I have just visited an inspection service company that builds its own field equipment. They want a battery-driven omnidirectional chassis on mecanum wheels, to carry instruments round machinery where there is no room to turn. They will buy about 40 a year and add their own superstructures.

**Load.** 500 kg, on instrument frames with an 800 x 300 mm base, or on one 250 mm square foot at the deck's middle. The instruments dislike shocks.

**Driving.** At least 0.7 m/s on the level, and straight up 8 degree ramps fully laden. With one wheel on a 10 mm floor joint, all four must stay on the ground, empty or laden. Their site approval is written for 48 V and 1,600 W of rated drive power. A charge must last 3 hours.

**Size.** It must pass a 900 mm doorway and fit a lift 1,400 mm deep. The deck may be at most 350 mm high, and the empty chassis at most 200 kg.

**Use.** Dry indoor floors; the deck is wiped with solvent after each job. It travels by van with its battery in, so allow 2 g on the contents. Two people lift one end by hand, and loads are lashed down. One technician must be able to change the battery from the side with the load still on. Their own crew replaces worn parts with hand tools.

**Safety.** It is steered by remote from up to 20 m and must sense people and obstacles all round. It needs an emergency stop on the machine that a palm can strike, and another on the remote.

**Cost.** Our cost should stay near 11,000 euros each, and tooling has to pay back at this volume.

We have the usual machine shop, sheet-metal and welding departments, with outside suppliers for castings, mouldings, extrusions, printing, heat treatment, coatings and circuit boards.

The designer's answer:

**What the brief means at one wheel**

I take the empty chassis as 170 kg. Laden, a wheel carries 670 x 9.81 / 4 = 1,640 N. With 4 % rolling drag, the 8 degree ramp needs 6,573 x (0.139 + 0.040) = 1,177 N, or 37 N m a wheel on a 127 mm radius.

**Decisions**

1. **Wheels beside the deck.** Under a full-width deck, a 254 mm wheel with 35 mm of bump travel, 5 mm of buffer squeeze, a 50 mm frame and a 2 mm skin stacks to 346 mm before any running clearance. That uses up the 350 mm limit for width the instruments don't need. The deck is therefore 1,000 x 500 mm between the wheels, 313 mm high.

2. **Each wheel slides vertically on its own springs.** A rigid frame would lift a wheel at a floor joint, and a mecanum chassis then loses its direction. A 150 mm trailing arm pivoted at axle height would turn rated drive force into 449 x 127 / 150 = 380 N of lift or squat, against only 417 N on an empty wheel. Vertical guides avoid that.
   - Two size 20 rails a corner carry two short blocks each, 70 mm apart. The wheel stands 124 mm outside the struts, so the overhang is 1,643 x 0.124 = 204 N m, or 1.5 kN a block laden. For full bump at peak torque I allow 290 N m a rail, or about 4.2 kN a block, against 12.7 kN static.
   - Two 32 N/mm springs a corner sink 19 mm under the payload. Bought dampers of 0.9 N s/mm give a damping ratio of about 0.3 laden.
   - Travel from the unladen height is 35 mm up and 3 mm down, ending on rubber buffers.

3. **Motor, reducer and wheel in line.** A right-angle drive would lay about 220 mm of motor and reducer along the chassis, from the axle at 320 mm to 100 mm from the middle. The battery box already reaches 134 mm. In line, opposite motors end 40 mm apart.
   - Four 400 W servos make up the 1,600 W. Through 50:1 each gives 1.27 x 50 x 0.9 = 57 N m, against 37 needed; the reducer is rated at 130 N m.
   - At 3,000 rpm the wheel turns at 60 rpm, which is 0.80 m/s.
   - The reducer's front bearing sees 1,640 x 105.5 / 57 = 3.0 kN from wheel load. Side thrust adds to this, but its static rating is 56 kN.

4. **A wheel built round the reducer.** A wheel bolted wholly outside the output flange has its middle at least 64 mm from it. Our 92 mm hub bore swallows the reducer's nose and brings this down to 28 mm. The other way would make the chassis 863 mm wide over its axle nuts, leaving 18 mm a side in the doorway.
   - Eight rollers at 45 degrees stand between 6061 plates. Each has a moulded TPU tread on a grooved aluminium core and runs on two needle bearings.
   - Bronze washers take the roller thrust. At 114 N m peak this is 1,270 N, or about 4 MPa.
   - The axles are case-hardened 16MnCr5, because the needles run directly on them.

5. **A closed steel frame.** The 204 N m from a corner twists the side member. In an 80 x 50 x 5 mm box tube that is about 6 MPa; an open 5 mm channel of the same outline would see about 140 MPa. S235 tube, sawn and welded, needs no tooling. M10 screws go into welded bushes, as a 5 mm wall holds only three turns of thread.

6. **A thin clean skin over a plate.** Solvent wiping suggests bare 304. The single foot on a 268 mm bay bends the 322 mm wide support by 175 N m. A 2 mm skin alone would reach about 820 MPa; the 6 mm 6061 plate under it sees 91 MPa. Four 5 mm strap handles leave 348 mm between their rows. Lifting one end puts 417 N on each of two handles, about 105 MPa in the top strap. Cutting leaves square edges, so the skirt's are rounded by 0.5 mm and the handles' by 1 mm, as hands wipe and lift there.
   - Loads are lashed to four bought rings between the handles, screwed into the side tubes. On a handle, 834 N already brings the top strap to 304's yield of about 210 MPa, and a ratchet strap can pull harder.
   - Each ring is rated at 4 kN. A stop at peak torque is 4 x 114 / 0.127 / 670 = 5.4 m/s2, which puts 1.9 kN in each of two straps at 45 degrees. The full 4 kN straight up bends the tube's wall to at most 210 MPa, under S235's 235.

7. **The battery as a side drawer.** On top it would take load space; from below it would need a lift. A 51.2 V, 30 Ah pack lies on plastic skids in a box hung between the cross tubes. It comes out over a fold-down door that carries breaker, charging socket and meter. Two straps, two guides and a screwed stop hold its 14 kg, which is 275 N at 2 g.

8. **Two lidars on diagonal corners.** Each scans 270 degrees, so at their height two do what would otherwise take a sensor on every side. Their heads end 7 mm below the deck's top, where no load blocks them. The trays swivel and are clamped by one bolt each.

9. **Aluminium for the bulky machined parts.** Carriers, guide frames, forks, hubs and wheel plates are 6061, to hold the mass. A cast guide frame would still need its rail seats machined, and 160 a year hardly repay patterns. Both posts and their yoke are one piece, so both rail seats are cut in one set-up.

10. **A second stop button on a free corner.** The first one, under the front end, faces a strut about 33 mm away, so fingers reach it but a palm can't strike it. The second stands upright on a bracket at the front right corner. Its middle is 55 mm from the heads of the bracket's screws, where a palm needs about 45, and its top stays about 20 mm under the lidars' scan. Superstructures must leave the space above it open. The two are wired in series.

**Making**
- Frame: saw, drill, weld, dress flush, powder-coat. Threads and seats stay masked.
- Deck, handles, box, door, brackets and straps: laser-cut and folded 304, without special tools. The edges of skirt and handles are rounded before folding.
- Carriers, guide frames, forks and wheel plates: milled 6061, then anodised.
- Deck plate and electrics shelves: laser-cut 6061. Battery guides, skids and pad: laser-cut acetal, ABS and foam.
- Hubs, adapters, drive discs, axles, tie rods, cores, spacers and bushes: turned. Axles are then hardened and ground.
- Treads: moulded round the core. With 1,280 a year, this is the one mould that I expect to pay back.
- Springs: coiled, ends ground, shot-peened.
- Bought: motors, reducers, rails, dampers, bearings, battery, drivers, lidars, switchgear, lashing rings and fasteners.

**Assembly and service**
1. Weld and coat the frame. Fit rails and blocks to the guide frames on the bench, then screw these under the side tubes.
2. Fit the electrics shelves, first stop button, upper forks and struts.
3. Build each carrier with forks, reducer, motor and adapter; screw it to its blocks and pin the struts.
4. Hang the battery box and run the cables. Motor leads hang in slack loops for the wheel travel; door leads fold beside the battery.
5. Build two wheels of each hand and screw them on, like hands on each diagonal.
6. Fit plate, deck, handles, lashing rings, battery, door, lidars and second stop button. Test directions, brakes and stop circuit with the wheels raised.

For a worn roller, the wheel comes off by eight screws. The inner plate and the axle nuts are slackened, one nut of the worn roller is taken off and its tie rod drawn, and the roller leaves through the rim.

**Check against the brief**
- 500 kg: met by calculation, 91 MPa under the single foot against 6061-T6's yield of about 240; prove by load test.
- 800 x 300 mm base: met, 348 mm between handles.
- Shocks: sprung and damped; to be tested with instruments.
- Speed: met, 0.80 m/s. Ramp: met, 37 of 57 N m.
- 10 mm joint: one raised wheel moves each spring pair by a quarter of the step, so 3 mm of rebound allows 12 mm. This assumes equal corner loads; to be tested empty, where rebound is the weak spot.
- Doorway: met, 791 mm over the axle nuts. Lift: met, 1,188 mm over the trays and about 1,210 with the front lidar's cable.
- Deck height: met, 313 mm.
- Mass: estimated at 170 to 180 kg; to be weighed.
- 1,600 W: met, 4 x 400 W. 48 V: open, as the pack is 51.2 V nominal and 58.4 V on charge. The buyer must find out whether the site approval covers that; if not, a 15-cell pack of 48.0 V has to replace it, with the charging voltage and the drivers' braking threshold lowered to suit.
- 3 hours: the pack allows 1,536 / 3 = 512 W on average. Level laden driving takes 210 W at the wheels; to be tested on the real route.
- Battery change: met from the side. At full load the open door touches the floor before its full swing, still below the battery's way.
- 2 g: met for the battery's stop, 275 x 38.5 / 133.5 = 79 MPa at its slots, and for its straps, as the one nearer the door takes 275 x 110 / 200 = 151 N, or 151 x 218 / 8 / 20 = 206 MPa with the pack pressing evenly across it, against 304's 210; the rest to be tested.
- Lifting: met for strength, but missed for the people, as 417 N each is a heavy lift. Loose bars with their grips 900 mm from the deck's middle must cut it to 1,668 x 320 / 1,220 / 2 = 219 N; their fixing has to be worked out. Lashing: met by calculation, 1.9 of 4 kN on a ring, only if the ratchet's pretension stays under the other 2.1 kN, so the straps must be chosen for that; prove by load test. Solvent: met by the bare stainless deck with its rounded edges.
- Hand-tool repair: met for whole rollers, struts and drives, which are screwed or pinned, though the battery box, a lidar bracket or the second stop button's bracket must come off before the upper pin of a strut beside it can be drawn. The bearings inside a roller need a press, so the spare part that we supply is the complete roller.
- Remote range: to be tested over the 20 m, as the receiver sits under a metal deck; if it falls short, its aerial must move outside.
- Sensing: missed for low obstacles, as the lidars scan only at about 290 mm, or 270 mm laden. At that height they cover all round; to be tested with people, and with a wheel at full bump, which can rise into the scan. Sensors looking along the floor on all four sides must also stop the drives; their number and range have to be worked out from the stopping distance at each speed and in each direction, so that a doorway, the lift or an 8 degree ramp doesn't set them off, and they add cost.
- Emergency stop: met on the machine, where a palm can strike the second button, at the front right corner. The remote has one too, but it acts through the radio receiver and the motion board, and neither is specified for safety. ISO 13850 asks for at least PL c, so a radio stop rated for that must be chosen, with its own contacts in the contactor's lead and in the drivers' enable and brake supply, as the buttons have. The model that follows has neither this radio stop, the lifting bars nor the sensors along the floor, and all three hold up its release.
- Cost: not costed; quotes for the parts and the tread mould must be set against the 11,000 euros and the yearly 40 before release. Stock tube, folded sheet, bought drives, two lidars and a single mould serve it.

design.py (build123d, millimetres) builds the pieces and their assembly, and ends with product, the parts list, where each made piece names the folder of its shop programs. Its other words: bodies: what moves as one, the first standing still; joins: how the copies of a body hold; joints: a tree, each at 0 in the pose drawn; stops: copies that meet at the end of a range; couples: gears, screws, belts and cables; rolls: how it runs on the floor; springs: their two ends; cables: drawn only; order: each copy with the way it comes from, and how far; show: about six seconds of the product at work; along: threaded on before the wire is fixed; carries: the load of its use; yearly: how many are made in a year; spec: the ratings, loads, sizes and flows of such a product; drives: what moves each axis; tools: tool points with their payload; unit: two parts of one bought reducer or screw. Part 1 of 4:

FILE: design.py
"""Four-wheel mecanum chassis with sprung wheels. X along the deck, Y across it, Z up; the power box is on the -Y side."""
import math

from build123d import *


# ---------------------------------------------------------------- main sizes
DECK_L, DECK_W, DECK_Z = 1000, 500, 313
WHEELBASE, TRACK = 640, 656
WHEEL_R, WHEEL_W = 127, 128
AXLE_X, AXLE_Z = WHEELBASE / 2, WHEEL_R
STROKE, DROOP = 35, 3  # bump and rebound travel from the unladen height
RATIO = 50
SHEET, SHEET_R = 2, 2  # stainless sheet and its inner bend radius
EDGE = 0.5  # lead-in chamfer
X, Y, Z, BACK_X, BACK_Y, BELOW = (1, 0, 0), (0, 1, 0), (0, 0, 1), (-1, 0, 0), (0, -1, 0), (0, 0, -1)
CLEAR = {3: 3.4, 4: 4.5, 5: 5.5, 6: 6.6, 8: 9, 10: 11}
PITCH = {3: 0.5, 4: 0.7, 5: 0.8, 6: 1, 8: 1.25, 10: 1.5}
COUNTERBORE = {5: 10, 6: 11}
CLINCH = {3: (4.2, 6.3, 1.5), 4: (5.4, 7.9, 2), 5: (6.4, 8.7, 2)}  # self-clinching nut: hole, collar and its height
PIN_D, PIN_L, PIN_SUNK, PIN_SEAT, PIN_SLIP = 6, 12, 7, 5.98, 6.1  # locating dowels: pressed into one piece, and a slip fit in the other
TAP_RUN_OUT = 3
PIN_ROOM, PIN_BLIND = PIN_L - PIN_SUNK + 2, PIN_SUNK + TAP_RUN_OUT  # depths of a dowel's blind holes

# ---------------------------------------------------------------- deck and handles
SKIRT, CORNER_GAP = 26, 0.5
SKIRT_GAP = 1  # round the welded frame; at each screw a shim, chosen to suit, fills it
HANDLE_X, HANDLE_Y = 328, 204
HANDLE_SPAN, HANDLE_L, HANDLE_H, HANDLE_W, HANDLE_T, HANDLE_R, HANDLE_PITCH = 258, 340, 79, 60, 5, 6.5, 306
HANDLE_SCREWS_X = [side * HANDLE_X + end * HANDLE_PITCH / 2 for side in (-1, 1) for end in (-1, 1)]
END_SCREW_X = HANDLE_SCREWS_X[-1]
LASH_X = 120  # the lashing rings stand between the handles
SKIRT_SCREW_Z = 301
LINK_X, LINK_PITCH, LINK_W = 102, 28, 10
BEARER_T, BEARER_GAP = 6, 6

# ---------------------------------------------------------------- welded frame
FRAME_TOP = DECK_Z - SHEET
FRAME_X, FRAME_Y = DECK_L / 2 - SHEET - SKIRT_GAP, DECK_W / 2 - SHEET - SKIRT_GAP
SIDE_W, SIDE_H = 80, 50
WALL, TUBE_R = 5, 7  # a full diameter of thread for M5
FRAME_BOTTOM = FRAME_TOP - SIDE_H
CAP_T, CAP_INSET = 6, 2
SIDE_L, SIDE_Y = 2 * (FRAME_X - CAP_T), FRAME_Y - SIDE_W / 2
CROSS_L = 2 * (FRAME_Y - SIDE_W)
BEARER_Z = FRAME_TOP - BEARER_T  # cross and end tubes lie this high, under the plate
CROSS_W, CROSS_H = 40, 40
SIDE_Z, CROSS_Z = FRAME_TOP - SIDE_H / 2, BEARER_Z - CROSS_H / 2
END_W, END_H = 50, 30
END_X = FRAME_X - END_W / 2
WAY_Y, WAY_D = 110, 20  # ways for the signal leads through the cross tubes
BUSH_D, BUSH_L, BUSH_PLAY = 16, 12, 0.1  # welded in for each deck and guide screw
BUSH_GROOVE = 25  # the bushes of guide screws and lashing rings stand in countersinks, and are welded through the tube's wall

# ---------------------------------------------------------------- guide frame: two posts and their yoke in one piece, screwed under the side tube
POST_X, POST_W, POST_D, POST_BOTTOM, SHOULDER_H = 100, 30, 40, 56, 3
YOKE_H, YOKE_R, YOKE_NOTCH, YOKE_SCREWS_X, YOKE_SCREW_Y, YOKE_PIN_Y = 20, 12, (52, 22), (-63, -39, 39, 63), 184, 192

# ---------------------------------------------------------------- low size 20 profile rail with two short blocks
RAIL_W, RAIL_H, RAIL_WAIST, RAIL_L, RAIL_TOP = 20, 15.5, 14.6, 190, 256
RAIL_HOLES_Z, RAIL_SINK, RAIL_TAPPED = (106, 166, 226), 8.5, 11
GUIDE_H, BLOCK_GAP, BLOCK_W, BLOCK_L, BLOCK_STEEL, BLOCK_PITCH, BLOCK_DEEP = 28, 6, 42, 50, 29, (32, 0), 7
BLOCKS_Z = (95, 165)  # the wheel's overhang, 290 N m a rail at full bump and peak torque, loads each with 4.2 kN of its static 12.7
END_PIN_Z = RAIL_TOP - RAIL_L - PIN_D / 2 - EDGE  # it keeps the blocks on the rail

# ---------------------------------------------------------------- carrier, forks and struts
CARRIER_L, CARRIER_H, CARRIER_T, CARRIER_R, CARRIER_Y, CARRIER_SINK = 358, 140, 15, 10, 240, 8
RAIL_Y = CARRIER_Y - GUIDE_H
STRUT_X, STRUT_Y = 154, 204
LOWER_PIN_Z, UPPER_PIN_Z, PIN_HOLE = 73, 240, 8.2
EYE_W, EYE_REACH, FORK_PLAY, FORK_LEAD, TAPPED_CHEEK = 24, 12, 0.3, 1, 24  # the cheek toward the axle is thicker, and tapped for the pin
LOWER_CHEEK_X, LOWER_BACK, LOWER_BOTTOM, LOWER_TOP, LOWER_NOSE, FORK_R = 21, 10, 60, 170, 14, 5
LOWER_SCREWS, LOWER_SCREWS_Z = (31, 34), 124
UPPER_CHEEK_X, UPPER_L, UPPER_BASE, UPPER_CHEEK, UPPER_SCREWS = 19, 60, 8, 26, 44
SPRING_OD, SPRING_WIRE, SPRING_COILS, SPRING_FITTED, SPRING_FREE = 46, 6, 6.5, 96, 100  # 32 N/mm: it sinks 4 under the chassis, and 19 more under the payload
# The struts are bought dampers, 170 between the eyes with a stroke of 38. With 0.9 N s/mm each, the damping ratio is 0.3 laden and 0.7 empty.
SEAT_Z, SEAT_T, SPIGOT_D, SPIGOT_H, EYE_D, EYE_RING, EYE_BUSH = 14, 5, 33, 12, 22, 12, 11
ROD_D, PISTON_D, PISTON_H, BLEED_D, GLAND_H = 12, 20, 8, 1.5, 10
BUFFER_D, BUFFER_H, REBOUND_D, REBOUND_H = 26, 10, 18, 3
SPRING_Z = LOWER_PIN_Z + SEAT_Z + SEAT_T
ROD_Z = SPRING_Z + SPIGOT_H
BODY_FOOT = ROD_Z + BUFFER_H + STROKE - UPPER_PIN_Z  # the strut body's sizes are measured from its pin
REBOUND_Z = UPPER_PIN_Z + BODY_FOOT + GLAND_H + DROOP
BODY_THREAD, BODY_PITCH, BODY_THREAD_Z, BODY_NECK, BODY_HEAD_Z = 28, 1.5, (-70, -18), 25.5, -14
RING_D, RING_H, RING_LIP, RING_NOTCHES, NOTCH_D = 48, 8, 3, 12, 6  # it may be set 3 lower before the spring goes solid on a half-squeezed buffer

# ---------------------------------------------------------------- wheel
ROLLERS, ROLLER_ANGLE, ROLLER_AT = 8, 45, 99
ROLLER_R, ROLLER_HALF, ROLLER_END_R, ROLLER_EDGE, TREAD_LIP_D = WHEEL_R - ROLLER_AT, 63, 19.2, 2.5, 29
CORE_HALF, CORE_D, CORE_LAND, CORE_END_D, CORE_BORE, CORE_SEAT_D = 61, 44, 20, 31, 18, 21.97  # R7 seats
GROOVES_Z, GROOVE_W, GROOVE_DEEP = (6, 14), 3.15, 1.5  # they key the tread against the drive's thrust
# Two needle bearings HK1616 a roller, static 14.6 kN; one takes 3 kN at full bump
NEEDLE_BEARING_BORE = 16  # shaft diameter, inside the needles
NEEDLE_BEARING_OD = 22  # outside diameter, once pressed in
NEEDLE_BEARING_L = 16  # width
NEEDLE_BEARING_NEEDLE = 2  # needle diameter
NEEDLE_BEARING_N = 22  # needles
NEEDLE_BEARING_WALL = 1.0  # cup wall
THRUST_BORE, THRUST_D, THRUST_T, THRUST_PLAY, END_FLOAT = 16.2, 28, 2, 0.2, 0.2  # 4 MPa at peak torque
THRUST_Z = CORE_HALF - END_FLOAT - THRUST_T
BEARING_AT = THRUST_Z - EDGE - NEEDLE_BEARING_L
SLEEVE_D, SLEEVE_HALF, SLEEVE_BORE, SLEEVE_SEAT = 15.995, 71.5, 8.2, 12.03  # the needles' track is ground to h6, and the spacers are pressed on
SPACER_FLANGE, SPACER_FLANGE_T, SPACER_D, SPACER_BORE, SPACER_PLAY = 26, 2.5, 18, 12, 0.2
SPACER_SEAT, NUT_SEAT, NUT_POCKET = 72, 81, 21  # both seats along the roller's axis, from its middle, and the diameter of the nut's pocket
TIE_D, TIE_HALF, TIE_THREAD, TIE_KEY, TIE_SOCKET, TIE_PILOT = 8, 92, 17, 4, 3.5, (4.1, 5)
ROLLER_POCKETS = ((54, 58), (45, 64.5), (SPACER_D + SPACER_PLAY, SPACER_SEAT))  # width and floor of each step; all run out through the rim, and the last centres the spacer
PLATE_R, PLATE_T, PLATE_CHAMFER = 120, 18, 1
PLATE_OUT = WHEEL_W / 2
PLATE_IN = PLATE_OUT - PLATE_T
RECESS_D, RECESS_DEEP, HUB_SCREWS_D, SCREW_SINK = 160, 1.5, 140, 6.5
SCREW_SEAT = PLATE_OUT - RECESS_DEEP - SCREW_SINK
HUB_FLANGE_D, HUB_FLANGE_T, HUB_WAIST, HUB_SPIGOT_D, HUB_SPIGOT_H, HUB_BORE, HUB_CORE = 154, 12, 124, 120, 2.5, 92, 21
HUB_END = PLATE_IN + HUB_SPIGOT_H
FIT, PILOT_FIT, HUB_FIT = 0.04, 0.08, 0.12  # play of a spigot in its seat
DISC_D, DISC_PLAY, DISC_SCREWS_D, DISC_PHASE, DISC_EYE = 52, 0.2, 36, 15, 22
DRIVE_FACE, PILOT_D, PILOT_H, DOWEL_L, DOWEL_AT = -2, 22, 8, 20, 29  # hub on adapter
ADAPTER_D, ADAPTER_LIP, ADAPTER_GRIP, ADAPTER_TAPPED = 70, 4, 12, 15
WHEEL_ANGLE = {-1: 38.5, 1: 37}

# ---------------------------------------------------------------- size 90 planetary wheel drive and 60 mm servo motor
REDUCER_PILOT, REDUCER_FLANGE, REDUCER_FLANGE_T, REDUCER_HOLES_D, REDUCER_BODY, REDUCER_L = 90, 118, 8, 109, 95, 72
OUTPUT_D, OUTPUT_FACE, OUTPUT_HOLES_D, OUTPUT_TAPPED = 63, 60, 50, 11
# Two taper roller bearings 32910 (36 kN, static 56) stand back to back. The front one takes 4.2 kN laden, and 9 kN at full bump and peak torque.
OUTPUT_BEARING, OUTPUT_BEARINGS_Z, SEAL_D, SEAL_W = (50, 72, 15), (32, -25), 78, 6
SEAL_Z = OUTPUT_BEARINGS_Z[0] + OUTPUT_BEARING[2]
INPUT_D, RUN, SET_SCREW_Z = 26, 0.06, -58
MOTOR_W, MOTOR_PILOT, MOTOR_HOLES_D, MOTOR_FLANGE_T, SHAFT_D, SHAFT_L, ROTOR_D = 60, 50, 70, 8, 14, 30, 30
STATOR_L, BRAKE_L, ENCODER_L = 88, 34, 26
KEY_B, KEY_L, KEY_SUNK, KEY_AT = 5, 20, 3, 17
PLUG_UP, PLUG_REACH, POWER_PLUG_AT, ENCODER_PLUG_AT = 40, 22, 60, 135
ADAPTER_SEAT = CARRIER_Y + OUTPUT_FACE - TRACK / 2

# ---------------------------------------------------------------- battery box and its door
BOX_W, BOX_FRONT, BOX_BOTTOM, BOX_TOP = 268, -356, 128, 256
BOX_TAB_Y, BOX_TAB_TOP, BOX_NOTCH, BOX_SCREWS_Y = 162, 302, 36, (-145, -50, 50, 145)
BOX_FLOOR, BOX_INSIDE = BOX_BOTTOM + SHEET, BOX_FRONT + SHEET
CROSS_X = BOX_W / 2 + CROSS_W / 2
DOOR_TOP = DECK_Z - SKIRT - 2.5  # its edge rises 1.4 as it swings out under the skirt
HINGE_L, HINGE_W, HINGE_T, HINGE_K, HINGE_PIN, HINGE_HOLES = 75, 50, 1.5, 6.8, 3.8, ((-28, 12.4), (0, 16.4), (28, 12.4))
HINGE_Y, HINGE_Z = BOX_INSIDE + HINGE_T - HINGE_K / 2, BOX_FLOOR + HINGE_T - HINGE_K / 2
HINGE_NOTCH, RIVET_HOLE = 4, 3.3
PANEL_Z, BREAKER_X, SOCKET_X, METER_X = 210, -30, 15, 80
BREAKER_W, BREAKER_NOSE, BREAKER_H, BREAKER_RAIL, BREAKER_GAP = 18, 45, 80, 44, 1  # one modular pole; it hangs on its rail, clear of the door
DIN_RAIL, DIN_HAT, DIN_DEEP, DIN_T, DIN_L, DIN_SCREWS, DIN_HOOK = 35, 27, 7.5, 1, 30, 18, 2  # EN 60715 TH35-7.5
LEVER_AT, LEVER_R, LEVER_W, LEVER_THROW = (0, -7, 11), 6, 11, 60
CASE_RIVETS, CASE_RIVET_D = ((-18, 8), (5, 11), (18, 8)), 2.5
SOCKET_CUT, SOCKET_SCREWS, METER_BEZEL, METER_CUT, METER_WINDOW = (28, 20), 40, (48, 29), (46, 27), (40, 23)
BRACKET_T, STUDS_X, STUDS_PITCH, BRACKET_FOOT, BRACKET_WEB = 3, -58, 20, -72, -44  # the breaker's bracket
DOOR_FUSES = (40, 24, 22), (70, 42), (54, 0)  # body size, middle and pitch of its studs
BATTERY, BATTERY_Y = (210, 460, 96), -10
GRIP_SPAN, GRIP_OUT, GRIP_Z, GRIP_D = 96, 40, 56, 10  # the pack's handle; if the pack is put in reversed, it keeps the poles 35 off the back wall
SKID, SKID_AT = (25, 560, 4), (85, -65)  # they carry the battery out 1.2 over the heads of the hinge's rivets
KERB_T, KERB_PLAY, KERB_Y, KERB_FLARE = 12, 0.5, (-352, 215), (6, 36)  # the side guides, which lead it in
KERB_TOP = BOX_FLOOR + KERB_T
PAD, PAD_SQUEEZE, STRIP_R = (60, 30, 10), 3, 3  # foam behind the battery
BUTT_W, BUTT_H, BUTT_FOOT, BUTT_T, BUTT_SCREWS_AT, BUTT_SLOT = 100, 40, 38, 3, (70, 24), 4  # the stop in front of it; its screws start before the pad is squeezed
BATTERY_Z, BATTERY_FRONT = BOX_FLOOR + SKID[2], BATTERY_Y - BATTERY[1] / 2
BOX_BACK = BATTERY_FRONT + BATTERY[1] + PAD[2] - PAD_SQUEEZE + SHEET
STRAP_Y, STRAP_W, STRAP_PLAY, STRAP_SIDE, STRAP_FOOT, STRAP_SCREW_X = (-100, 100), 30, 1, 3, 129.5, 121  # the battery slides in under them
FUSE_X, FUSE_Y, FUSE_L, FUSE_SCREWS, FUSE_STUDS = 119, -197, 92, 80, 44  # fuse holder on the right, shunt on the left
LEAD_Z, MAINS_Y, FEED_Y, GROMMET_D = 240, -60, 12, 25  # power leads through the box's walls
# The leads to the door, by diameter and X. Each is clamped on the door and under the side tube, and folds between the two, beside the battery's way
DOOR_LEADS = {7: (-123, 123), 5: (-112.5,)}
LOOP_CLAMP_H, DOOR_CLAMP_Z, TUBE_CLAMP_Y = 15, 176, -232

# ---------------------------------------------------------------- lidars and stop button
LIDAR_X, PIVOT_Y, LIDAR_AT, LIDAR_TURN = 554, 209, 132, 45
ANGLE_T, ANGLE_R, ANGLE_W, ANGLE_SCREWS, TRAY_Z = 3, 4, 80, 48, 229
TRAY_W, TRAY_L, TRAY_H = 80, 178, 38
TRAY_END_R = TRAY_W / 2 - SHEET - SHEET_R
LIDAR_W, LIDAR_BASE_H, LIDAR_HEAD_D, LIDAR_HEAD_H, LIDAR_SCREWS = 54, 39, 50, 36, 44
STOP_X, STOP_Y, STOP_Z, STOP_HOLE = 482, -118, 218, 22.3  # 22 mm operator
STOP_T, STOP_W, STOP_BOTTOM, STOP_TAIL, STOP_SCREWS = 4, 54, 184, 2, ((470, -80), (470, -20))
PALM_X, PALM_Y = LIDAR_X + 10, PIVOT_Y - 2 * SIDE_Y  # the second stop button stands upright on the front right corner, under the lidars' scan
CONDUIT_D, BAND_Y, BAND_W, BAND_T, BAND_HOLE = 10, -64, 3.6, 1.2, 4.5

# ---------------------------------------------------------------- electrics under the deck
SHELF_T, SHELF_X, SHELF_Y, SHELF_ARM, SHELF_REACH, SHELF_SCREWS = 6, (210, 436), 160, 50, 192, (28, 364)
EAR_T = 3
DRIVER, DRIVER_X, DRIVER_SCREWS, DRIVER_PORTS, PORT_L = (110, 150, 34), 355, (90, 162), (62, 36), 10
# On the shelves: body size, middle, and the pitch of the screws in X and Y.
CONTACTOR = (50, 40, 38), (-282, -42), (64, 0)
PRECHARGE_RELAY = (28, 28, 26), (-368, 85), (0, 40)
PRECHARGE_RESISTOR = (16, 50, 16), (-405, 30), (0, 64)
BRAKE_RESISTOR = (165, 60, 30), (310, -127), (177, 0)  # under the front shelf; the rear one lies opposite
DISTRIBUTOR = (36, 120, 36), (-358, -30), (0, 134)
CONVERTER = (74, 74, 30), (-290, 85), (88, 0)
CONVERTER_FUSE = (16, 26, 20), (-266, 8), (0, 40)
COMPUTER = (110, 100, 36), (320, -92), (80, 112)
RECEIVER = (50, 30, 18), (305, 135), (62, 0)
BOARD, BOARD_AT, BOARD_T, BOARD_HOLE, BOARD_SCREWS, STANDOFF_D, STANDOFF_L = (110, 84), (315, 56), 1.6, 3.2, (101, 75), 4.2, 16
BOARD_Z = FRAME_BOTTOM - SHELF_T + STANDOFF_L
# The board's plugs: the edge that each faces, and its place along that edge.
BOARD_PLUGS = {"supply": (BACK_X, -24), "coil": (BACK_X, -5), "rear driver": (BACK_X, 19), "stop": (X, 14), "front driver": (X, -14), "computer": (BACK_Y, 0), "receiver": (Y, -10)}
# Cable clamps by the cable's diameter: its height, and for each clamp its place and the way along X in which its screw lies.
POWER_Z, SIGNAL_Z, MOTOR_CLAMP_X, CLAMP_FOOT = 286, BOARD_Z + 5, 278, 9
PLUS_Y, MINUS_Y, SUPPLY_Y, REAR_LEAD_Y, LIDAR_LEAD_Y = MAINS_Y + 4, MAINS_Y - 16, WAY_Y - 3, 140, 125
CLAMPS = {**{d: (LEAD_Z, [(end * MOTOR_CLAMP_X, side * y, -end) for end in (-1, 1) for side in (-1, 1)]) for d, y in zip((8, 6), DRIVER_PORTS)},
          7: (POWER_Z, [(-222, y, -1) for y in (MINUS_Y, PLUS_Y, -FEED_Y, FEED_Y)]),
          CONDUIT_D: (SIGNAL_Z, [(393, BOARD_AT[1] + BOARD_PLUGS["front driver"][1], 1)]),
          5: (SIGNAL_Z, [(-222, SUPPLY_Y, -1), (-424, REAR_LEAD_Y, 1), (-424, -LIDAR_LEAD_Y, 1), (424, LIDAR_LEAD_Y, -1), (226, -WAY_Y, 1), (400, BOARD_AT[1] + BOARD_PLUGS["stop"][1], 1),
                         *[(226, BOARD_AT[1] + BOARD_PLUGS[plug][1], 1) for plug in ("supply", "coil", "rear driver")]])}

UP = (Align.CENTER, Align.CENTER, Align.MIN)
DOWN = (Align.CENTER, Align.CENTER, Align.MAX)
CUT = Mode.SUBTRACT
SIDES = (-1, 1)


# ================================================================ sketches and patterns
def grid(pitch, middle=(0, 0)):
    """Two or four places about a middle."""
    return sorted({(middle[0] + i * pitch[0] / 2, middle[1] + j * pitch[1] / 2) for i in SIDES for j in SIDES})


def circle_of(d, count=8, start=0):
    return [(d / 2 * math.cos(a), d / 2 * math.sin(a)) for a in (math.radians(start + 360 / count * k) for k in range(count))]


def outline(corners):
    """A face through corners (x, y) or (x, y, radius)."""
    area = sum(a[0] * b[1] - b[0] * a[1] for a, b in zip(corners, [*corners[1:], corners[0]]))
    with BuildSketch() as face:
        Polygon(*[c[:2] for c in (corners if area > 0 else corners[::-1])], align=None)
        for x, y, *radius in corners:
            if radius:
                fillet(face.vertices().sort_by_distance((x, y, 0))[0], radius[0])
    return face.sketch


def bent(line, t=SHEET, r=SHEET_R):
    """The section of a sheet whose middle line turns square at these points."""
    ways = [(Vector(b) - Vector(a)).normalized() for a, b in zip(line, line[1:])]
    left, right = [], []
    for point, come, go in zip(line, [ways[0], *ways], [*ways, ways[-1]]):
        turn = round(come.cross(go).Z)
        along = (come + go) * (t / 2 if turn else t / 4)
        for edge, side in ((left, 1), (right, -1)):
            radius = [r if turn == side else r + t] if turn else []
            edge.append((point[0] - side * along.Y, point[1] + side * along.X, *radius))
    return outline(left + right[::-1])


def tube_section(w, h, wall):
    with BuildSketch() as section:
        RectangleRounded(w, h, TUBE_R)
        RectangleRounded(w - 2 * wall, h - 2 * wall, TUBE_R - wall, mode=CUT)
    return section.sketch


def ring_section(bore, d, z0, z1, c=0.3):
    a, b = bore / 2, d / 2
    return [(a + c, z0), (b - c, z0), (b, z0 + c), (b, z1 - c), (b - c, z1), (a + c, z1), (a, z1 - c), (a, z0 + c)]


def turned(profile):
    """A body of revolution about Z through (radius, z)."""
    with BuildPart() as body:
        with BuildSketch(Plane.XZ):
            add(outline(profile))
        revolve(axis=Axis.Z)
    return body.part


def tapped(d, places, z0, z1):
    return [{"male": False, "d": d, "pitch": PITCH[d], "from": [x, y, z0], "to": [x, y, z1]} for x, y in places]


# ================================================================ frame: each tube lies about its own axis
HALF_H = SIDE_H / 2
# Tapped holes as (thread, place, way in). The side tube's outer face is its -Y face.
SIDE_HOLES = [
    *[(5, (a * AXLE_X + b * STRUT_X, SIDE_Y - STRUT_Y + c * UPPER_SCREWS / 2, -HALF_H), (0, 0, 1)) for a in SIDES for b in SIDES for c in SIDES],
    *[(5, (a * AXLE_X + b * SHELF_SCREWS[0] / 2, SIDE_Y - SHELF_SCREWS[1] / 2, -HALF_H), (0, 0, 1)) for a in SIDES for b in SIDES],
    *[(4, (a * LINK_X, -SIDE_W / 2, z - SIDE_Z), (0, 1, 0)) for a in SIDES for z in (SKIRT_SCREW_Z, SKIRT_SCREW_Z - LINK_PITCH)],
    *[(4, (x, SIDE_Y + TUBE_CLAMP_Y + CLAMP_FOOT, -HALF_H), (0, 0, 1)) for places in DOOR_LEADS.values() for x in places],
]
SIDE_PINS = [(PIN_SLIP, (a * AXLE_X + b * x, SIDE_Y - y, -HALF_H), (0, 0, 1)) for a in SIDES for b in SIDES for x, y in ((POST_X, YOKE_PIN_Y), (STRUT_X, STRUT_Y))]
CROSS_HOLES = [(5, (-CROSS_W / 2, y, 0), (1, 0, 0)) for y in BOX_SCREWS_Y]
END_HOLES = [(5, (x - END_X, y, -END_H / 2), (0, 0, 1)) for x, y in STOP_SCREWS]
DECK_BUSHES = [(BUSH_D, (x, SIDE_Y - HANDLE_Y, HALF_H), (0, 0, -1)) for x in HANDLE_SCREWS_X]
LASH_BUSHES = [(BUSH_D, (x, SIDE_Y - HANDLE_Y, HALF_H), (0, 0, -1)) for x in (-LASH_X, LASH_X)]
GUIDE_BUSHES = [(BUSH_D, (a * AXLE_X + x, SIDE_Y - YOKE_SCREW_Y, -HALF_H), (0, 0, 1)) for a in SIDES for x in YOKE_SCREWS_X]
END_BUSHES = [(BUSH_D, (END_SCREW_X - END_X, 0, END_H / 2), (0, 0, -1))]
CAP_HOLES = grid((ANGLE_SCREWS, 0), (PIVOT_Y - SIDE_Y, SKIRT_SCREW_Z - SIDE_Z))


def wall_holes(holes, wall):
    with BuildPart() as drills:
        for d, place, way in holes:
            with Locations(Plane(place, z_dir=way)):
                Cylinder(d / 2, 2 * wall + 2)
    return drills.part


def make_side_tube():
    with BuildPart() as tube:
        with BuildSketch(Plane.YZ):
            add(tube_section(SIDE_W, SIDE_H, WALL))
        extrude(amount=SIDE_L / 2, both=True)
        add(wall_holes(SIDE_HOLES + SIDE_PINS, WALL), mode=CUT)
        add(wall_holes(DECK_BUSHES, BUSH_L), mode=CUT)
        with Locations(*[Plane(place, z_dir=BELOW) for _, place, _ in GUIDE_BUSHES], *[Plane(place, z_dir=Z) for _, place, _ in LASH_BUSHES]):
            CounterSinkHole(BUSH_D / 2, BUSH_GROOVE / 2, BUSH_L, 90)
    return tube.part


def make_cross_tube():
    with BuildPart() as tube:
        with BuildSketch(Plane.XZ):
            add(tube_section(CROSS_W, CROSS_H, WALL))
        extrude(amount=CROSS_L / 2, both=True)
        add(wall_holes(CROSS_HOLES, WALL), mode=CUT)
        with Locations((0, WAY_Y), (0, -WAY_Y)):
            Cylinder(WAY_D / 2, CROSS_W, rotation=(0, 90, 0), mode=CUT)
    return tube.part


def make_end_tube():
    with BuildPart() as tube:
        with BuildSketch(Plane.XZ):
            add(tube_section(END_W, END_H, WALL))
        extrude(amount=CROSS_L / 2, both=True)
        add(wall_holes(END_HOLES, WALL), mode=CUT)
        add(wall_holes(END_BUSHES, BUSH_L), mode=CUT)
    return tube.part


BUSH_R = (BUSH_D - BUSH_PLAY) / 2
BUSH_OUTSIDE = [(BUSH_R - 1.5, 0), (BUSH_R, -1.5), (BUSH_R, -BUSH_L)]  # the bevel takes the weld, which is dressed flush; the thread is chased afterwards


def make_thread_bush():
    return turned([(5, 0), *BUSH_OUTSIDE, (5, -BUSH_L)])


def make_tapped_cap():
    with BuildPart() as cap:
        with BuildSketch():
            RectangleRounded(SIDE_W - 2 * CAP_INSET, SIDE_H - 2 * CAP_INSET, TUBE_R - CAP_INSET)
            for place in CAP_HOLES:
                with Locations(place):
                    Circle(6 / 2, mode=CUT)
        extrude(amount=CAP_T)
    return cap.part


# ================================================================ deck: its top face is z = 0
BEND = SHEET + SHEET_R  # outer radius of a fold
LASH_PLACES = grid((2 * LASH_X, 2 * HANDLE_Y))
DECK_SCREWS = [(x, side * HANDLE_Y) for x in HANDLE_SCREWS_X for side in SIDES] + LASH_PLACES + [(side * END_SCREW_X, 0) for side in SIDES]
LINK_HOLES_X = (-LINK_X, 0, LINK_X)
ANGLE_HOLES_Y = [PIVOT_Y + side * ANGLE_SCREWS / 2 for side in SIDES]
PALM_HOLES_Y = [PALM_Y + side * ANGLE_SCREWS / 2 for side in SIDES]


def make_deck():
    x, y, z = DECK_L / 2 - SHEET / 2, DECK_W / 2 - SHEET / 2, -SHEET / 2
    ear = SKIRT - BEND - SHEET  # the straight part of each skirt runs on to close the corner
    with BuildPart() as deck:
        with BuildSketch(Plane.YZ):
            add(bent([(-y, -SKIRT), (-y, z), (y, z), (y, -SKIRT)]))
        extrude(amount=DECK_L / 2 - BEND, both=True)
        with BuildSketch(Plane.XZ):
            add(bent([(-x, -SKIRT), (-x, z), (x, z), (x, -SKIRT)]))
        extrude(amount=DECK_W / 2 - BEND, both=True)
        with Locations((0, -y, -SKIRT), (0, y, -SKIRT)):
            Box(DECK_L, SHEET, ear, align=UP)
        with Locations((-x, 0, -SKIRT), (x, 0, -SKIRT)):
            Box(SHEET, DECK_W - 2 * (SHEET + CORNER_GAP), ear, align=UP)
        fillet(deck.faces().filter_by(Axis.Z).group_by(Axis.Z)[0].edges(), EDGE)  # hands wipe along the skirt
        with Locations(*DECK_SCREWS):
            Cylinder(CLEAR[10] / 2, 3 * SHEET, mode=CUT)
        with Locations(*[(at, -y, SKIRT_SCREW_Z - DECK_Z) for at in LINK_HOLES_X]):
            Cylinder(CLEAR[4] / 2, SHEET, rotation=(90, 0, 0), mode=CUT)
        with Locations(*[(side * x, side * at, SKIRT_SCREW_Z - DECK_Z) for side in SIDES for at in ANGLE_HOLES_Y], *[(x, at, SKIRT_SCREW_Z - DECK_Z) for at in PALM_HOLES_Y]):
            Cylinder(CLEAR[6] / 2, SHEET, rotation=(0, 90, 0), mode=CUT)
    return deck.part


BEARER = (DECK_L - 2 * BEND, CROSS_L - 2 * BEARER_GAP)
END_SCREWS = DECK_SCREWS[-2:]


def make_deck_plate():  # it lies on the cross and end tubes, and carries the skin between the side tubes
    with BuildPart() as plate:
        with BuildSketch():
            RectangleRounded(*BEARER, BEARER_GAP)
            with Locations(*END_SCREWS):
                Circle(CLEAR[10] / 2, mode=CUT)
        extrude(amount=BEARER_T)
    return plate.part


HANDLE_LINE = [(-HANDLE_L / 2, HANDLE_T / 2), ((HANDLE_T - HANDLE_SPAN) / 2, HANDLE_T / 2), ((HANDLE_T - HANDLE_SPAN) / 2, HANDLE_H - HANDLE_T / 2)]
HANDLE_LINE += [(-x, z) for x, z in HANDLE_LINE[::-1]]


def make_handle():
    with BuildPart() as handle:
        with BuildSketch(Plane.XZ):
            add(bent(HANDLE_LINE, HANDLE_T, HANDLE_R))
        extrude(amount=HANDLE_W / 2, both=True)
        fillet(handle.faces().filter_by(Axis.Y).edges(), 1)
        with Locations(*grid((HANDLE_PITCH, 0))):
            Cylinder(CLEAR[10] / 2, HANDLE_T, align=UP, mode=CUT)
    return handle.part


def make_link_strap():
    with BuildPart() as link:
        with BuildSketch():
            SlotCenterToCenter(LINK_PITCH, LINK_W, rotation=90)
            with Locations(*grid((0, LINK_PITCH))):
                Circle(CLEAR[4] / 2, mode=CUT)
        extrude(amount=SHEET)
    return link.part


# ================================================================ suspension
GUIDE_X, WINDOW_X, SHOULDER_X, YOKE_Z = POST_X + POST_W / 2, POST_X - POST_W / 2, POST_X + RAIL_W / 2, FRAME_BOTTOM - YOKE_H
RAIL_SCREWS = [(side * POST_X, z) for side in SIDES for z in RAIL_HOLES_Z]
END_PINS = grid((2 * POST_X, 0), (0, END_PIN_Z))


def guide_outline(more=0):
    half = [(GUIDE_X + more, FRAME_BOTTOM + more), (GUIDE_X + more, POST_BOTTOM - more), (WINDOW_X - more, POST_BOTTOM - more), (WINDOW_X - more, YOKE_Z - more, YOKE_R)]
    return half + [(-x, *rest) for x, *rest in half[::-1]]


def make_guide_frame():
    """Y is the height, and z = 0 the seat of both size 20 rails. Each rail lies against a shoulder; seats and shoulders are cut in one set-up."""
    with BuildPart() as frame:
        with BuildSketch(Plane.XY.offset(SHOULDER_H)):
            add(outline(guide_outline()))
        extrude(amount=-POST_D - SHOULDER_H)
        Box(2 * SHOULDER_X, 2 * FRAME_TOP, SHOULDER_H, align=UP, mode=CUT)
        with Locations((0, YOKE_Z, -POST_D)):
            Box(YOKE_NOTCH[0], 2 * YOKE_H, YOKE_NOTCH[1], align=UP, mode=CUT)  # for the shelf's arm
        with Locations(*RAIL_SCREWS):
            Cylinder(5 / 2, RAIL_TAPPED, align=DOWN, mode=CUT)
            Cylinder((5 - PITCH[5]) / 2, RAIL_TAPPED + TAP_RUN_OUT, align=DOWN, mode=CUT)
        with Locations(*END_PINS):
            Cylinder(PIN_SEAT / 2, DOWEL_L / 2, align=DOWN, mode=CUT)
        for d, deep, y, places in ((CLEAR[10], YOKE_H, YOKE_SCREW_Y, YOKE_SCREWS_X), (PIN_SEAT, PIN_BLIND, YOKE_PIN_Y, (-POST_X, POST_X))):
            with Locations(*[(x, FRAME_BOTTOM, y - RAIL_Y) for x in places]):
                Cylinder(d / 2, deep, rotation=(90, 0, 0), align=UP, mode=CUT)
    return frame.part


BLOCK_SCREWS = [p for side in SIDES for z in BLOCKS_Z for p in grid(BLOCK_PITCH, (side * POST_X, z - AXLE_Z))]
FORK_HOLES = [(side * LOWER_SCREWS[0] / 2, LOWER_SCREWS_Z - AXLE_Z + row * LOWER_SCREWS[1]) for side in SIDES for row in (-1, 0, 1)]
FORK_SCREWS = [(side * STRUT_X + x, y) for side in SIDES for x, y in FORK_HOLES]
FORK_PIN = (0, LOWER_SCREWS_Z - LOWER_SCREWS[1] - AXLE_Z)
FORK_PINS = grid((2 * STRUT_X, 0), FORK_PIN)
REDUCER_SCREWS = circle_of(REDUCER_HOLES_D, start=22.5)


def make_carrier_plate():
    """Its back is z = 0 and the axle is Z."""
    with BuildPart() as plate:
        with BuildSketch():
            RectangleRounded(CARRIER_L, CARRIER_H, CARRIER_R)
            Circle(REDUCER_PILOT / 2, mode=CUT)  # H7 seat of the size 90 reducer
        extrude(amount=CARRIER_T)
        chamfer(plate.faces().filter_by(Axis.Z).edges(), EDGE)
        with Locations(*REDUCER_SCREWS):
            Cylinder(5 / 2, CARRIER_T, align=UP, mode=CUT)
        with Locations(*FORK_PINS):
            Cylinder(PIN_SLIP / 2, PIN_ROOM, align=UP, mode=CUT)
        for d, places in ((5, BLOCK_SCREWS), (6, FORK_SCREWS)):
            with Locations(*[(x, y, CARRIER_T) for x, y in places]):
                CounterBoreHole(CLEAR[d] / 2, COUNTERBORE[d] / 2, CARRIER_SINK)
    return plate.part


LOWER_PIN_AT = CARRIER_Y - STRUT_Y
LOWER_CHEEK = (LOWER_BOTTOM - AXLE_Z, LOWER_PIN_Z + EYE_REACH - AXLE_Z)
LOWER_SECTION = [(LOWER_CHEEK[0], 0), (LOWER_TOP - AXLE_Z, 0), (LOWER_TOP - AXLE_Z, -LOWER_BACK), (LOWER_CHEEK[1], -LOWER_BACK),
                 (LOWER_CHEEK[1], -LOWER_PIN_AT - LOWER_NOSE, FORK_R), (LOWER_CHEEK[0], -LOWER_PIN_AT - LOWER_NOSE, FORK_R)]


FORK_SLOT = (EYE_W + FORK_PLAY) / 2


def fork(section, cheek, base, pin):
    """The pin goes in from +X through the plain cheek, and is screwed into the other. pin: its Y and Z."""
    tip = min(z for _, z, *_ in section)
    slot = [(FORK_SLOT, -base), (FORK_SLOT, tip + FORK_LEAD), (FORK_SLOT + FORK_LEAD, tip)]
    with BuildPart() as body:
        with BuildSketch(Plane.YZ.offset(-TAPPED_CHEEK)):
            add(outline(section))
        extrude(amount=TAPPED_CHEEK + cheek)
        with BuildSketch(Plane.XZ):
            add(outline(slot + [(-x, z) for x, z in slot[::-1]]))
        extrude(amount=CARRIER_H, both=True, mode=CUT)
        with Locations(Plane((cheek, *pin), z_dir=X)):
            CounterSinkHole(PIN_HOLE / 2, PIN_HOLE / 2 + EDGE, cheek, 90)
            Hole(8 / 2)
    return body.part


def make_lower_fork():
    """Lies on the back of the carrier plate, in that plate's coordinates."""
    with BuildPart() as body:
        add(fork(LOWER_SECTION, LOWER_CHEEK_X, LOWER_BACK, (LOWER_PIN_Z - AXLE_Z, -LOWER_PIN_AT)))
        for d, places in ((6, FORK_HOLES), (PIN_SEAT, [FORK_PIN])):
            with Locations(*places):
                Cylinder(d / 2, LOWER_BACK, align=DOWN, mode=CUT)
    return body.part


def make_lower_fork_mirrored():
    with BuildPart() as body:
        add(make_lower_fork())
        mirror(about=Plane.YZ, mode=Mode.REPLACE)
    return body.part


UPPER_PIN_AT = FRAME_BOTTOM - UPPER_PIN_Z
UPPER_SECTION = [(UPPER_L / 2, 0), (UPPER_L / 2, -UPPER_BASE), (UPPER_CHEEK / 2, -UPPER_BASE), (UPPER_CHEEK / 2, -UPPER_PIN_AT - EYE_REACH, FORK_R)]
UPPER_SECTION += [(-y, *rest) for y, *rest in UPPER_SECTION[::-1]]


def make_upper_fork():
    """Hangs under the frame, which is z = 0."""
    with BuildPart() as body:
        add(fork(UPPER_SECTION, UPPER_CHEEK_X, UPPER_BASE, (0, -UPPER_PIN_AT)))
        for d, places in ((CLEAR[5], grid((0, UPPER_SCREWS))), (PIN_SEAT, [(0, 0)])):
            with Locations(*places):
                Cylinder(d / 2, UPPER_BASE, align=DOWN, mode=CUT)
    return body.part


def damper_eye(to):
    with BuildPart() as eye:
        Cylinder(EYE_D / 2, EYE_RING, rotation=(0, 90, 0))
        Cylinder(EYE_BUSH / 2, EYE_W, rotation=(0, 90, 0))
        with Locations((0, 0, to / 2)):
            Box(EYE_RING, EYE_D - 4, abs(to))
        Cylinder(PIN_HOLE / 2, EYE_W, rotation=(0, 90, 0), mode=CUT)
    return eye.part


def make_strut_body():
    """The damper's cylinder: oil, with gas above it."""
    neck, thread, (start, end) = BODY_NECK / 2, BODY_THREAD / 2, BODY_THREAD_Z
    bore, guide, floor = (PISTON_D + RUN) / 2, (ROD_D + RUN) / 2, BODY_FOOT + GLAND_H
    with BuildPart() as body:
        add(turned([(neck - EDGE, BODY_FOOT), (neck, BODY_FOOT + EDGE), (neck, start + neck - thread), (thread, start), (thread, end), (neck - 1, BODY_HEAD_Z), (0, BODY_HEAD_Z),
                    (0, end), (bore, end), (bore, floor), (guide, floor), (guide, BODY_FOOT)]))
        add(damper_eye(BODY_HEAD_Z))
    return body.part


def make_strut_eye():
    seat, spigot, top = SPRING_OD / 2, SPIGOT_D / 2, SEAT_Z + SEAT_T + SPIGOT_H
    with BuildPart() as eye:
        add(turned([(0, SEAT_Z), (seat, SEAT_Z), (seat, SEAT_Z + SEAT_T), (spigot, SEAT_Z + SEAT_T), (spigot, top - 1), (spigot - 1, top), (ROD_D / 2, top),
                    (ROD_D / 2, top - SPIGOT_H), (0, top - SPIGOT_H)]))
        add(damper_eye(SEAT_Z))
    return eye.part


def make_strut_rod():
    """With its piston; the oil passes through the bleed holes."""
    r, piston, under = ROD_D / 2, PISTON_D / 2, REBOUND_Z + REBOUND_H - SPRING_Z
    with BuildPart() as rod:
        add(turned([(0, 0), (r, 0), (r, under), (piston, under), (piston, under + PISTON_H), (0, under + PISTON_H)]))
        with Locations(*circle_of(ROD_D + 4, 2)):
            Hole(BLEED_D / 2)
    return rod.part


def make_preload_ring():
    bore, lip, rim = BODY_THREAD / 2, SPIGOT_D / 2, RING_D / 2
    with BuildPart() as ring:
        add(turned([(bore, -RING_LIP), (lip - EDGE, -RING_LIP), (lip, EDGE - RING_LIP), (lip, 0), (rim - EDGE, 0), (rim, EDGE), (rim, RING_H - EDGE), (rim - EDGE, RING_H), (bore, RING_H)]))
        with Locations(*circle_of(RING_D + 2, RING_NOTCHES)):
            Cylinder(NOTCH_D / 2, RING_H, align=UP, mode=CUT)  # for a hook spanner
    return ring.part


def make_spring():
    with BuildPart() as spring:
        Cylinder(SPRING_OD / 2, SPRING_FITTED, align=UP)
        Hole(SPRING_OD / 2 - SPRING_WIRE)
    return spring.part


# ================================================================ wheel: Z is the axle and points outward, z = 0 is the wheel's middle
def roller_places(hand):
    """Z along each roller toward the outer plate, X away from the axle. hand 1 is a right-hand helix."""
    return [Rot(0, 0, 360 / ROLLERS * k) * Pos(ROLLER_AT, 0, 0) * Rot(-hand * ROLLER_ANGLE, 0, 0) for k in range(ROLLERS)]


HUB_SCREWS = circle_of(HUB_SCREWS_D)
DISC_SCREWS = circle_of(DISC_SCREWS_D, start=DISC_PHASE)
OUTPUT_SCREWS = circle_of(OUTPUT_HOLES_D, start=DISC_PHASE + 22.5)
DOWEL_PLACE = circle_of(2 * DOWEL_AT, 1, DISC_PHASE)[0]
PLATE_PIN = circle_of(HUB_SCREWS_D, 1, 22.5)[0]  # it clocks each plate on the hub, and on the angle plate
RECESS_Z, SPIGOT_SEAT_Z = PLATE_OUT - RECESS_DEEP, HUB_END + EDGE
POCKET_RUN_OUT = 30


def wheel_plate(hand, outer):
    seat, bore = HUB_SPIGOT_D / 2, (DISC_D if outer else HUB_SPIGOT_D) / 2
    profile = [(seat, PLATE_IN + EDGE), (seat + EDGE, PLATE_IN), (PLATE_R - EDGE, PLATE_IN), (PLATE_R, PLATE_IN + EDGE), (PLATE_R, PLATE_OUT - PLATE_CHAMFER),
               (PLATE_R - PLATE_CHAMFER, PLATE_OUT), (RECESS_D / 2 + RECESS_DEEP / 2, PLATE_OUT), (RECESS_D / 2 - RECESS_DEEP / 2, RECESS_Z), (bore + EDGE, RECESS_Z), (bore, RECESS_Z - EDGE)]
    with BuildPart() as pocket:
        for wide, floor in ROLLER_POCKETS:
            with BuildSketch(Plane.XY.offset(floor)):
                with Locations((POCKET_RUN_OUT / 2, 0)):
                    SlotCenterToCenter(POCKET_RUN_OUT, wide)
            extrude(amount=-floor / 2)
        Cylinder(SLEEVE_BORE / 2, TIE_HALF, align=UP)
        with Locations((0, 0, NUT_SEAT)):
            Cylinder(NUT_POCKET / 2, NUT_POCKET + 5, align=UP)
    with BuildPart() as plate:
        add(turned(profile + ([(bore, SPIGOT_SEAT_Z), (seat, SPIGOT_SEAT_Z)] if outer else [])))
        with Locations(*[(x, y, RECESS_Z) for x, y in HUB_SCREWS]):
            CounterBoreHole(CLEAR[6] / 2, COUNTERBORE[6] / 2, SCREW_SINK)
        with Locations((*PLATE_PIN, PLATE_IN)):
            Cylinder(PIN_SLIP / 2, PIN_ROOM, align=UP, mode=CUT)
        with Locations(*roller_places(hand)):
            add(pocket.part, mode=CUT)
    return plate.part


def make_outer_plate_left():
    return wheel_plate(-1, outer=True)


def make_outer_plate_right():
    return wheel_plate(1, outer=True)


def make_inner_plate_left():
    return wheel_plate(-1, outer=False)


def make_inner_plate_right():
    return wheel_plate(1, outer=False)


HUB_SPIGOT_R, HUB_NECK = (HUB_SPIGOT_D - HUB_FIT) / 2, PLATE_IN - HUB_FLANGE_T
HUB_HALF = [(HUB_SPIGOT_R - EDGE, HUB_END), (HUB_SPIGOT_R, HUB_END - EDGE), (HUB_SPIGOT_R, PLATE_IN), (HUB_FLANGE_D / 2 - EDGE, PLATE_IN), (HUB_FLANGE_D / 2, PLATE_IN - EDGE),
            (HUB_FLANGE_D / 2, HUB_NECK), (HUB_WAIST / 2, HUB_NECK)]
HUB_INSIDE = [(HUB_BORE / 2 + 1, -HUB_END), (HUB_BORE / 2, 1 - HUB_END), (HUB_BORE / 2, DRIVE_FACE), (PILOT_D / 2 + EDGE, DRIVE_FACE), (PILOT_D / 2, DRIVE_FACE + EDGE),
              (PILOT_D / 2, DRIVE_FACE + PILOT_H + 4), (HUB_CORE / 2, DRIVE_FACE + PILOT_H + 4), (HUB_CORE / 2, HUB_END)]
DOWEL_HOLE, DOWEL_CLEAR = DOWEL_L / 2 + 2, 6.3  # the dowel only clocks the hub; the eight screws carry the torque


def make_hub():
    with BuildPart() as hub:
        add(turned([*HUB_HALF, *[(r, -z) for r, z in HUB_HALF[::-1]], *HUB_INSIDE]))
        with Locations(*HUB_SCREWS):
            Hole(6 / 2)
        with Locations(*DISC_SCREWS):
            Hole(CLEAR[6] / 2)
        with Locations((*DOWEL_PLACE, DRIVE_FACE)):
            Cylinder(DOWEL_CLEAR / 2, DOWEL_HOLE, align=UP, mode=CUT)
        with Locations(*[(PLATE_PIN[0], side * PLATE_PIN[1], side * (PLATE_IN - HUB_FLANGE_T / 2)) for side in SIDES]):
            Cylinder(PIN_SEAT / 2, HUB_FLANGE_T, mode=CUT)
    return hub.part


DISC_R = (DISC_D - DISC_PLAY) / 2

DISC_OUTSIDE = [(DISC_R - EDGE, HUB_END), (DISC_R, HUB_END + EDGE), (DISC_R, RECESS_Z - EDGE), (DISC_R - EDGE, RECESS_Z)]


def make_drive_disc():
    with BuildPart() as disc:
        add(turned([(0, HUB_END), *DISC_OUTSIDE, (DISC_EYE / 2, RECESS_Z), (DISC_EYE / 2, RECESS_Z - EDGE), (0, RECESS_Z - EDGE)]))
        with Locations(*[(x, y, RECESS_Z) for x, y in DISC_SCREWS]):
            CounterBoreHole(CLEAR[6] / 2, COUNTERBORE[6] / 2, SCREW_SINK)
    return disc.part


ADAPTER_FOOT, ADAPTER_PILOT_R = ADAPTER_SEAT - ADAPTER_LIP, (PILOT_D - PILOT_FIT) / 2
ADAPTER_INSIDE = [(OUTPUT_D / 2 + EDGE, ADAPTER_FOOT), (OUTPUT_D / 2, ADAPTER_FOOT + EDGE), (OUTPUT_D / 2, ADAPTER_SEAT)]  # H8 on the reducer's 63 pilot
ADAPTER_OUTSIDE = [(ADAPTER_D / 2 - EDGE, ADAPTER_FOOT), (ADAPTER_D / 2, ADAPTER_FOOT + EDGE), (ADAPTER_D / 2, DRIVE_FACE - EDGE), (ADAPTER_D / 2 - EDGE, DRIVE_FACE),
                   (ADAPTER_PILOT_R, DRIVE_FACE), (ADAPTER_PILOT_R, DRIVE_FACE + PILOT_H - 1), (ADAPTER_PILOT_R - 1, DRIVE_FACE + PILOT_H)]


def make_output_adapter():
    with BuildPart() as adapter:
        add(turned([(0, ADAPTER_SEAT), *ADAPTER_INSIDE[::-1], *ADAPTER_OUTSIDE, (0, DRIVE_FACE + PILOT_H)]))
        with Locations(*[(x, y, DRIVE_FACE) for x, y in OUTPUT_SCREWS]):
            CounterBoreHole(CLEAR[6] / 2, COUNTERBORE[6] / 2, DRIVE_FACE - ADAPTER_SEAT - ADAPTER_GRIP)
        with Locations(*[(x, y, DRIVE_FACE) for x, y in DISC_SCREWS]):
            Cylinder(6 / 2, ADAPTER_TAPPED, align=DOWN, mode=CUT)
            Cylinder(5 / 2, ADAPTER_TAPPED + TAP_RUN_OUT, align=DOWN, mode=CUT)
        with Locations((*DOWEL_PLACE, DRIVE_FACE)):
            Cylinder(PIN_SEAT / 2, DOWEL_HOLE, align=DOWN, mode=CUT)
    return adapter.part


GROOVES = [(z - GROOVE_W / 2, z + GROOVE_W / 2) for z in sorted(side * z for side in SIDES for z in GROOVES_Z)]
CORE_OUTSIDE = [(CORE_END_D / 2, -CORE_HALF), (CORE_D / 2, -CORE_LAND),
                *[(CORE_D / 2 - deep, z) for a, b in GROOVES for deep, z in ((0, a), (GROOVE_DEEP, a), (GROOVE_DEEP, b), (0, b))],
                (CORE_D / 2, CORE_LAND), (CORE_END_D / 2, CORE_HALF)]
THRUST_R = (THRUST_D + THRUST_PLAY) / 2
CORE_SEAT = [(THRUST_R, CORE_HALF), (THRUST_R, THRUST_Z), (CORE_SEAT_D / 2 + EDGE, THRUST_Z), (CORE_SEAT_D / 2, THRUST_Z - EDGE), (CORE_SEAT_D / 2, BEARING_AT), (CORE_BORE / 2, BEARING_AT)]


def make_roller_core():
    return turned([*CORE_OUTSIDE, *CORE_SEAT, *[(r, -z) for r, z in CORE_SEAT[::-1]]])


def make_roller_tread():
    """The arc of the barrel makes the wheel round as seen along its axle."""
    lip = TREAD_LIP_D / 2
    with BuildPart() as tread:
        with BuildSketch(Plane.XZ) as section:
            with BuildLine():
                ThreePointArc((ROLLER_END_R, -ROLLER_HALF), (ROLLER_R, 0), (ROLLER_END_R, ROLLER_HALF))
                Polyline((ROLLER_END_R, -ROLLER_HALF), (lip, -ROLLER_HALF), (lip, -CORE_HALF), *CORE_OUTSIDE, (lip, CORE_HALF), (lip, ROLLER_HALF), (ROLLER_END_R, ROLLER_HALF))
            make_face()
            fillet([v for v in section.vertices() if abs(v.X - ROLLER_END_R) < 0.01], ROLLER_EDGE)
        revolve(axis=Axis.Z)
    return tread.part


SLEEVE_END = [(SLEEVE_SEAT / 2 - EDGE, SLEEVE_HALF), (SLEEVE_SEAT / 2, SLEEVE_HALF - EDGE), (SLEEVE_SEAT / 2, CORE_HALF), (SLEEVE_D / 2 - EDGE, CORE_HALF), (SLEEVE_D / 2, CORE_HALF - EDGE)]


def make_roller_axle():
    return turned([(SLEEVE_BORE / 2, SLEEVE_HALF), *SLEEVE_END, *[(r, -z) for r, z in SLEEVE_END[::-1]], (SLEEVE_BORE / 2, -SLEEVE_HALF)])


SPACER_L = SPACER_SEAT - CORE_HALF
SPACER_OUTSIDE = [(SPACER_FLANGE / 2, 0), (SPACER_FLANGE / 2, SPACER_FLANGE_T), (SPACER_D / 2, SPACER_FLANGE_T), (SPACER_D / 2, SPACER_L - EDGE), (SPACER_D / 2 - EDGE, SPACER_L)]


def make_roller_spacer():
    """It is clamped on the axle's shoulder; its flange takes the thrust washer and shields the needles."""
    return turned([(SPACER_BORE / 2, 0), *SPACER_OUTSIDE, (SPACER_BORE / 2, SPACER_L)])


TIE_END = [(TIE_D / 2 - 0.8, TIE_HALF), (TIE_D / 2, TIE_HALF - 0.8)]


def make_tie_rod():
    """A key in either end holds it while the nuts are run on."""
    with BuildPart() as rod:
        add(turned([(0, TIE_HALF), *TIE_END, *[(r, -z) for r, z in TIE_END[::-1]], (0, -TIE_HALF)]))
        for end in SIDES:
            with BuildSketch(Plane.XY.offset(end * TIE_HALF)):
                RegularPolygon(TIE_KEY / 2, 6, major_radius=False)
            extrude(amount=-end * TIE_SOCKET, mode=CUT)
            with Locations((0, 0, end * TIE_HALF)):
                Cylinder(TIE_PILOT[0] / 2, 2 * TIE_PILOT[1], mode=CUT)
    return rod.part


# ================================================================ battery box and door, built where they stand
WALL_TOP = BOX_TOP - SHEET
BOX_WALL = [(BOX_INSIDE, BOX_BOTTOM), (BOX_BACK - BEND, BOX_BOTTOM), (BOX_BACK - BEND, WALL_TOP), (BOX_TAB_Y, WALL_TOP, 3), (BOX_TAB_Y, BOX_TAB_TOP, 5),
            *[corner for y in (WAY_Y, -WAY_Y) for corner in ((y + BOX_NOTCH / 2, BOX_TAB_TOP, 3), (y + BOX_NOTCH / 2, CROSS_Z - BOX_NOTCH / 2, 8),
                                                             (y - BOX_NOTCH / 2, CROSS_Z - BOX_NOTCH / 2, 8), (y - BOX_NOTCH / 2, BOX_TAB_TOP, 3))],
            (-BOX_TAB_Y, BOX_TAB_TOP, 5), (-BOX_TAB_Y, WALL_TOP, 3), (BOX_INSIDE, WALL_TOP, SHEET_R + 0.5)]
BOX_GROMMETS = [(-1, MAINS_Y), (-1, FEED_Y), (1, FEED_Y)]
STRAP_SCREWS = [(side * STRAP_SCREW_X, y) for y in STRAP_Y for side in SIDES]
BUTT_SCREWS = grid((BUTT_SCREWS_AT[0], 0), (0, BATTERY_FRONT - BUTT_SCREWS_AT[1]))
FLOOR_SCREWS = grid((2 * FUSE_X, FUSE_SCREWS), (0, FUSE_Y))
FLOOR_RIVETS = [(x, HINGE_Y + out) for x, out in HINGE_HOLES]
DOOR_RIVETS = [(x, HINGE_Z + out) for x, out in HINGE_HOLES]


def make_battery_box():
    x, z = BOX_W / 2 - SHEET / 2, BOX_BOTTOM + SHEET / 2
    with BuildPart() as box:
        with BuildSketch(Plane.XZ):
            add(bent([(-x, BOX_TAB_TOP), (-x, z), (x, z), (x, BOX_TAB_TOP)]))
        extrude(amount=-BOX_FRONT, both=True)
        with BuildSketch(Plane.YZ):
            add(outline(BOX_WALL))
        extrude(amount=BOX_W, both=True, mode=Mode.INTERSECT)
        with BuildSketch(Plane.YZ):  # back wall
            add(bent([(0, z), (BOX_BACK - SHEET / 2, z), (BOX_BACK - SHEET / 2, WALL_TOP)]))
        extrude(amount=BOX_W / 2 - BEND, both=True)
        with Locations(*[(0, y, CROSS_Z) for y in BOX_SCREWS_Y]):
            Cylinder(CLEAR[5] / 2, BOX_W, rotation=(0, 90, 0), mode=CUT)
        with Locations(*[(side * x, y, LEAD_Z) for side, y in BOX_GROMMETS]):
            Cylinder(GROMMET_D / 2, SHEET, rotation=(0, 90, 0), mode=CUT)
        with BuildSketch(Plane.XY.offset(BOX_BOTTOM)):
            for d, places in ((CLINCH[5][0], STRAP_SCREWS + BUTT_SCREWS), (CLINCH[4][0], FLOOR_SCREWS), (RIVET_HOLE, FLOOR_RIVETS)):
                with Locations(*places):
                    Circle(d / 2)
            with Locations((0, BOX_INSIDE)):
                Rectangle(HINGE_L + 2, HINGE_NOTCH)
        extrude(amount=SHEET, mode=CUT)
    return box.part


DOOR_LINE = [(BOX_FRONT + SHEET / 2, BOX_BOTTOM), (BOX_FRONT + SHEET / 2, BOX_TOP - SHEET / 2), (SHEET / 2 - DECK_W / 2, BOX_TOP - SHEET / 2), (SHEET / 2 - DECK_W / 2, DOOR_TOP)]
DOOR_WINDOWS = [(BREAKER_X, (BREAKER_W + 0.4, BREAKER_NOSE + 0.4)), (SOCKET_X, SOCKET_CUT), (METER_X, METER_CUT)]
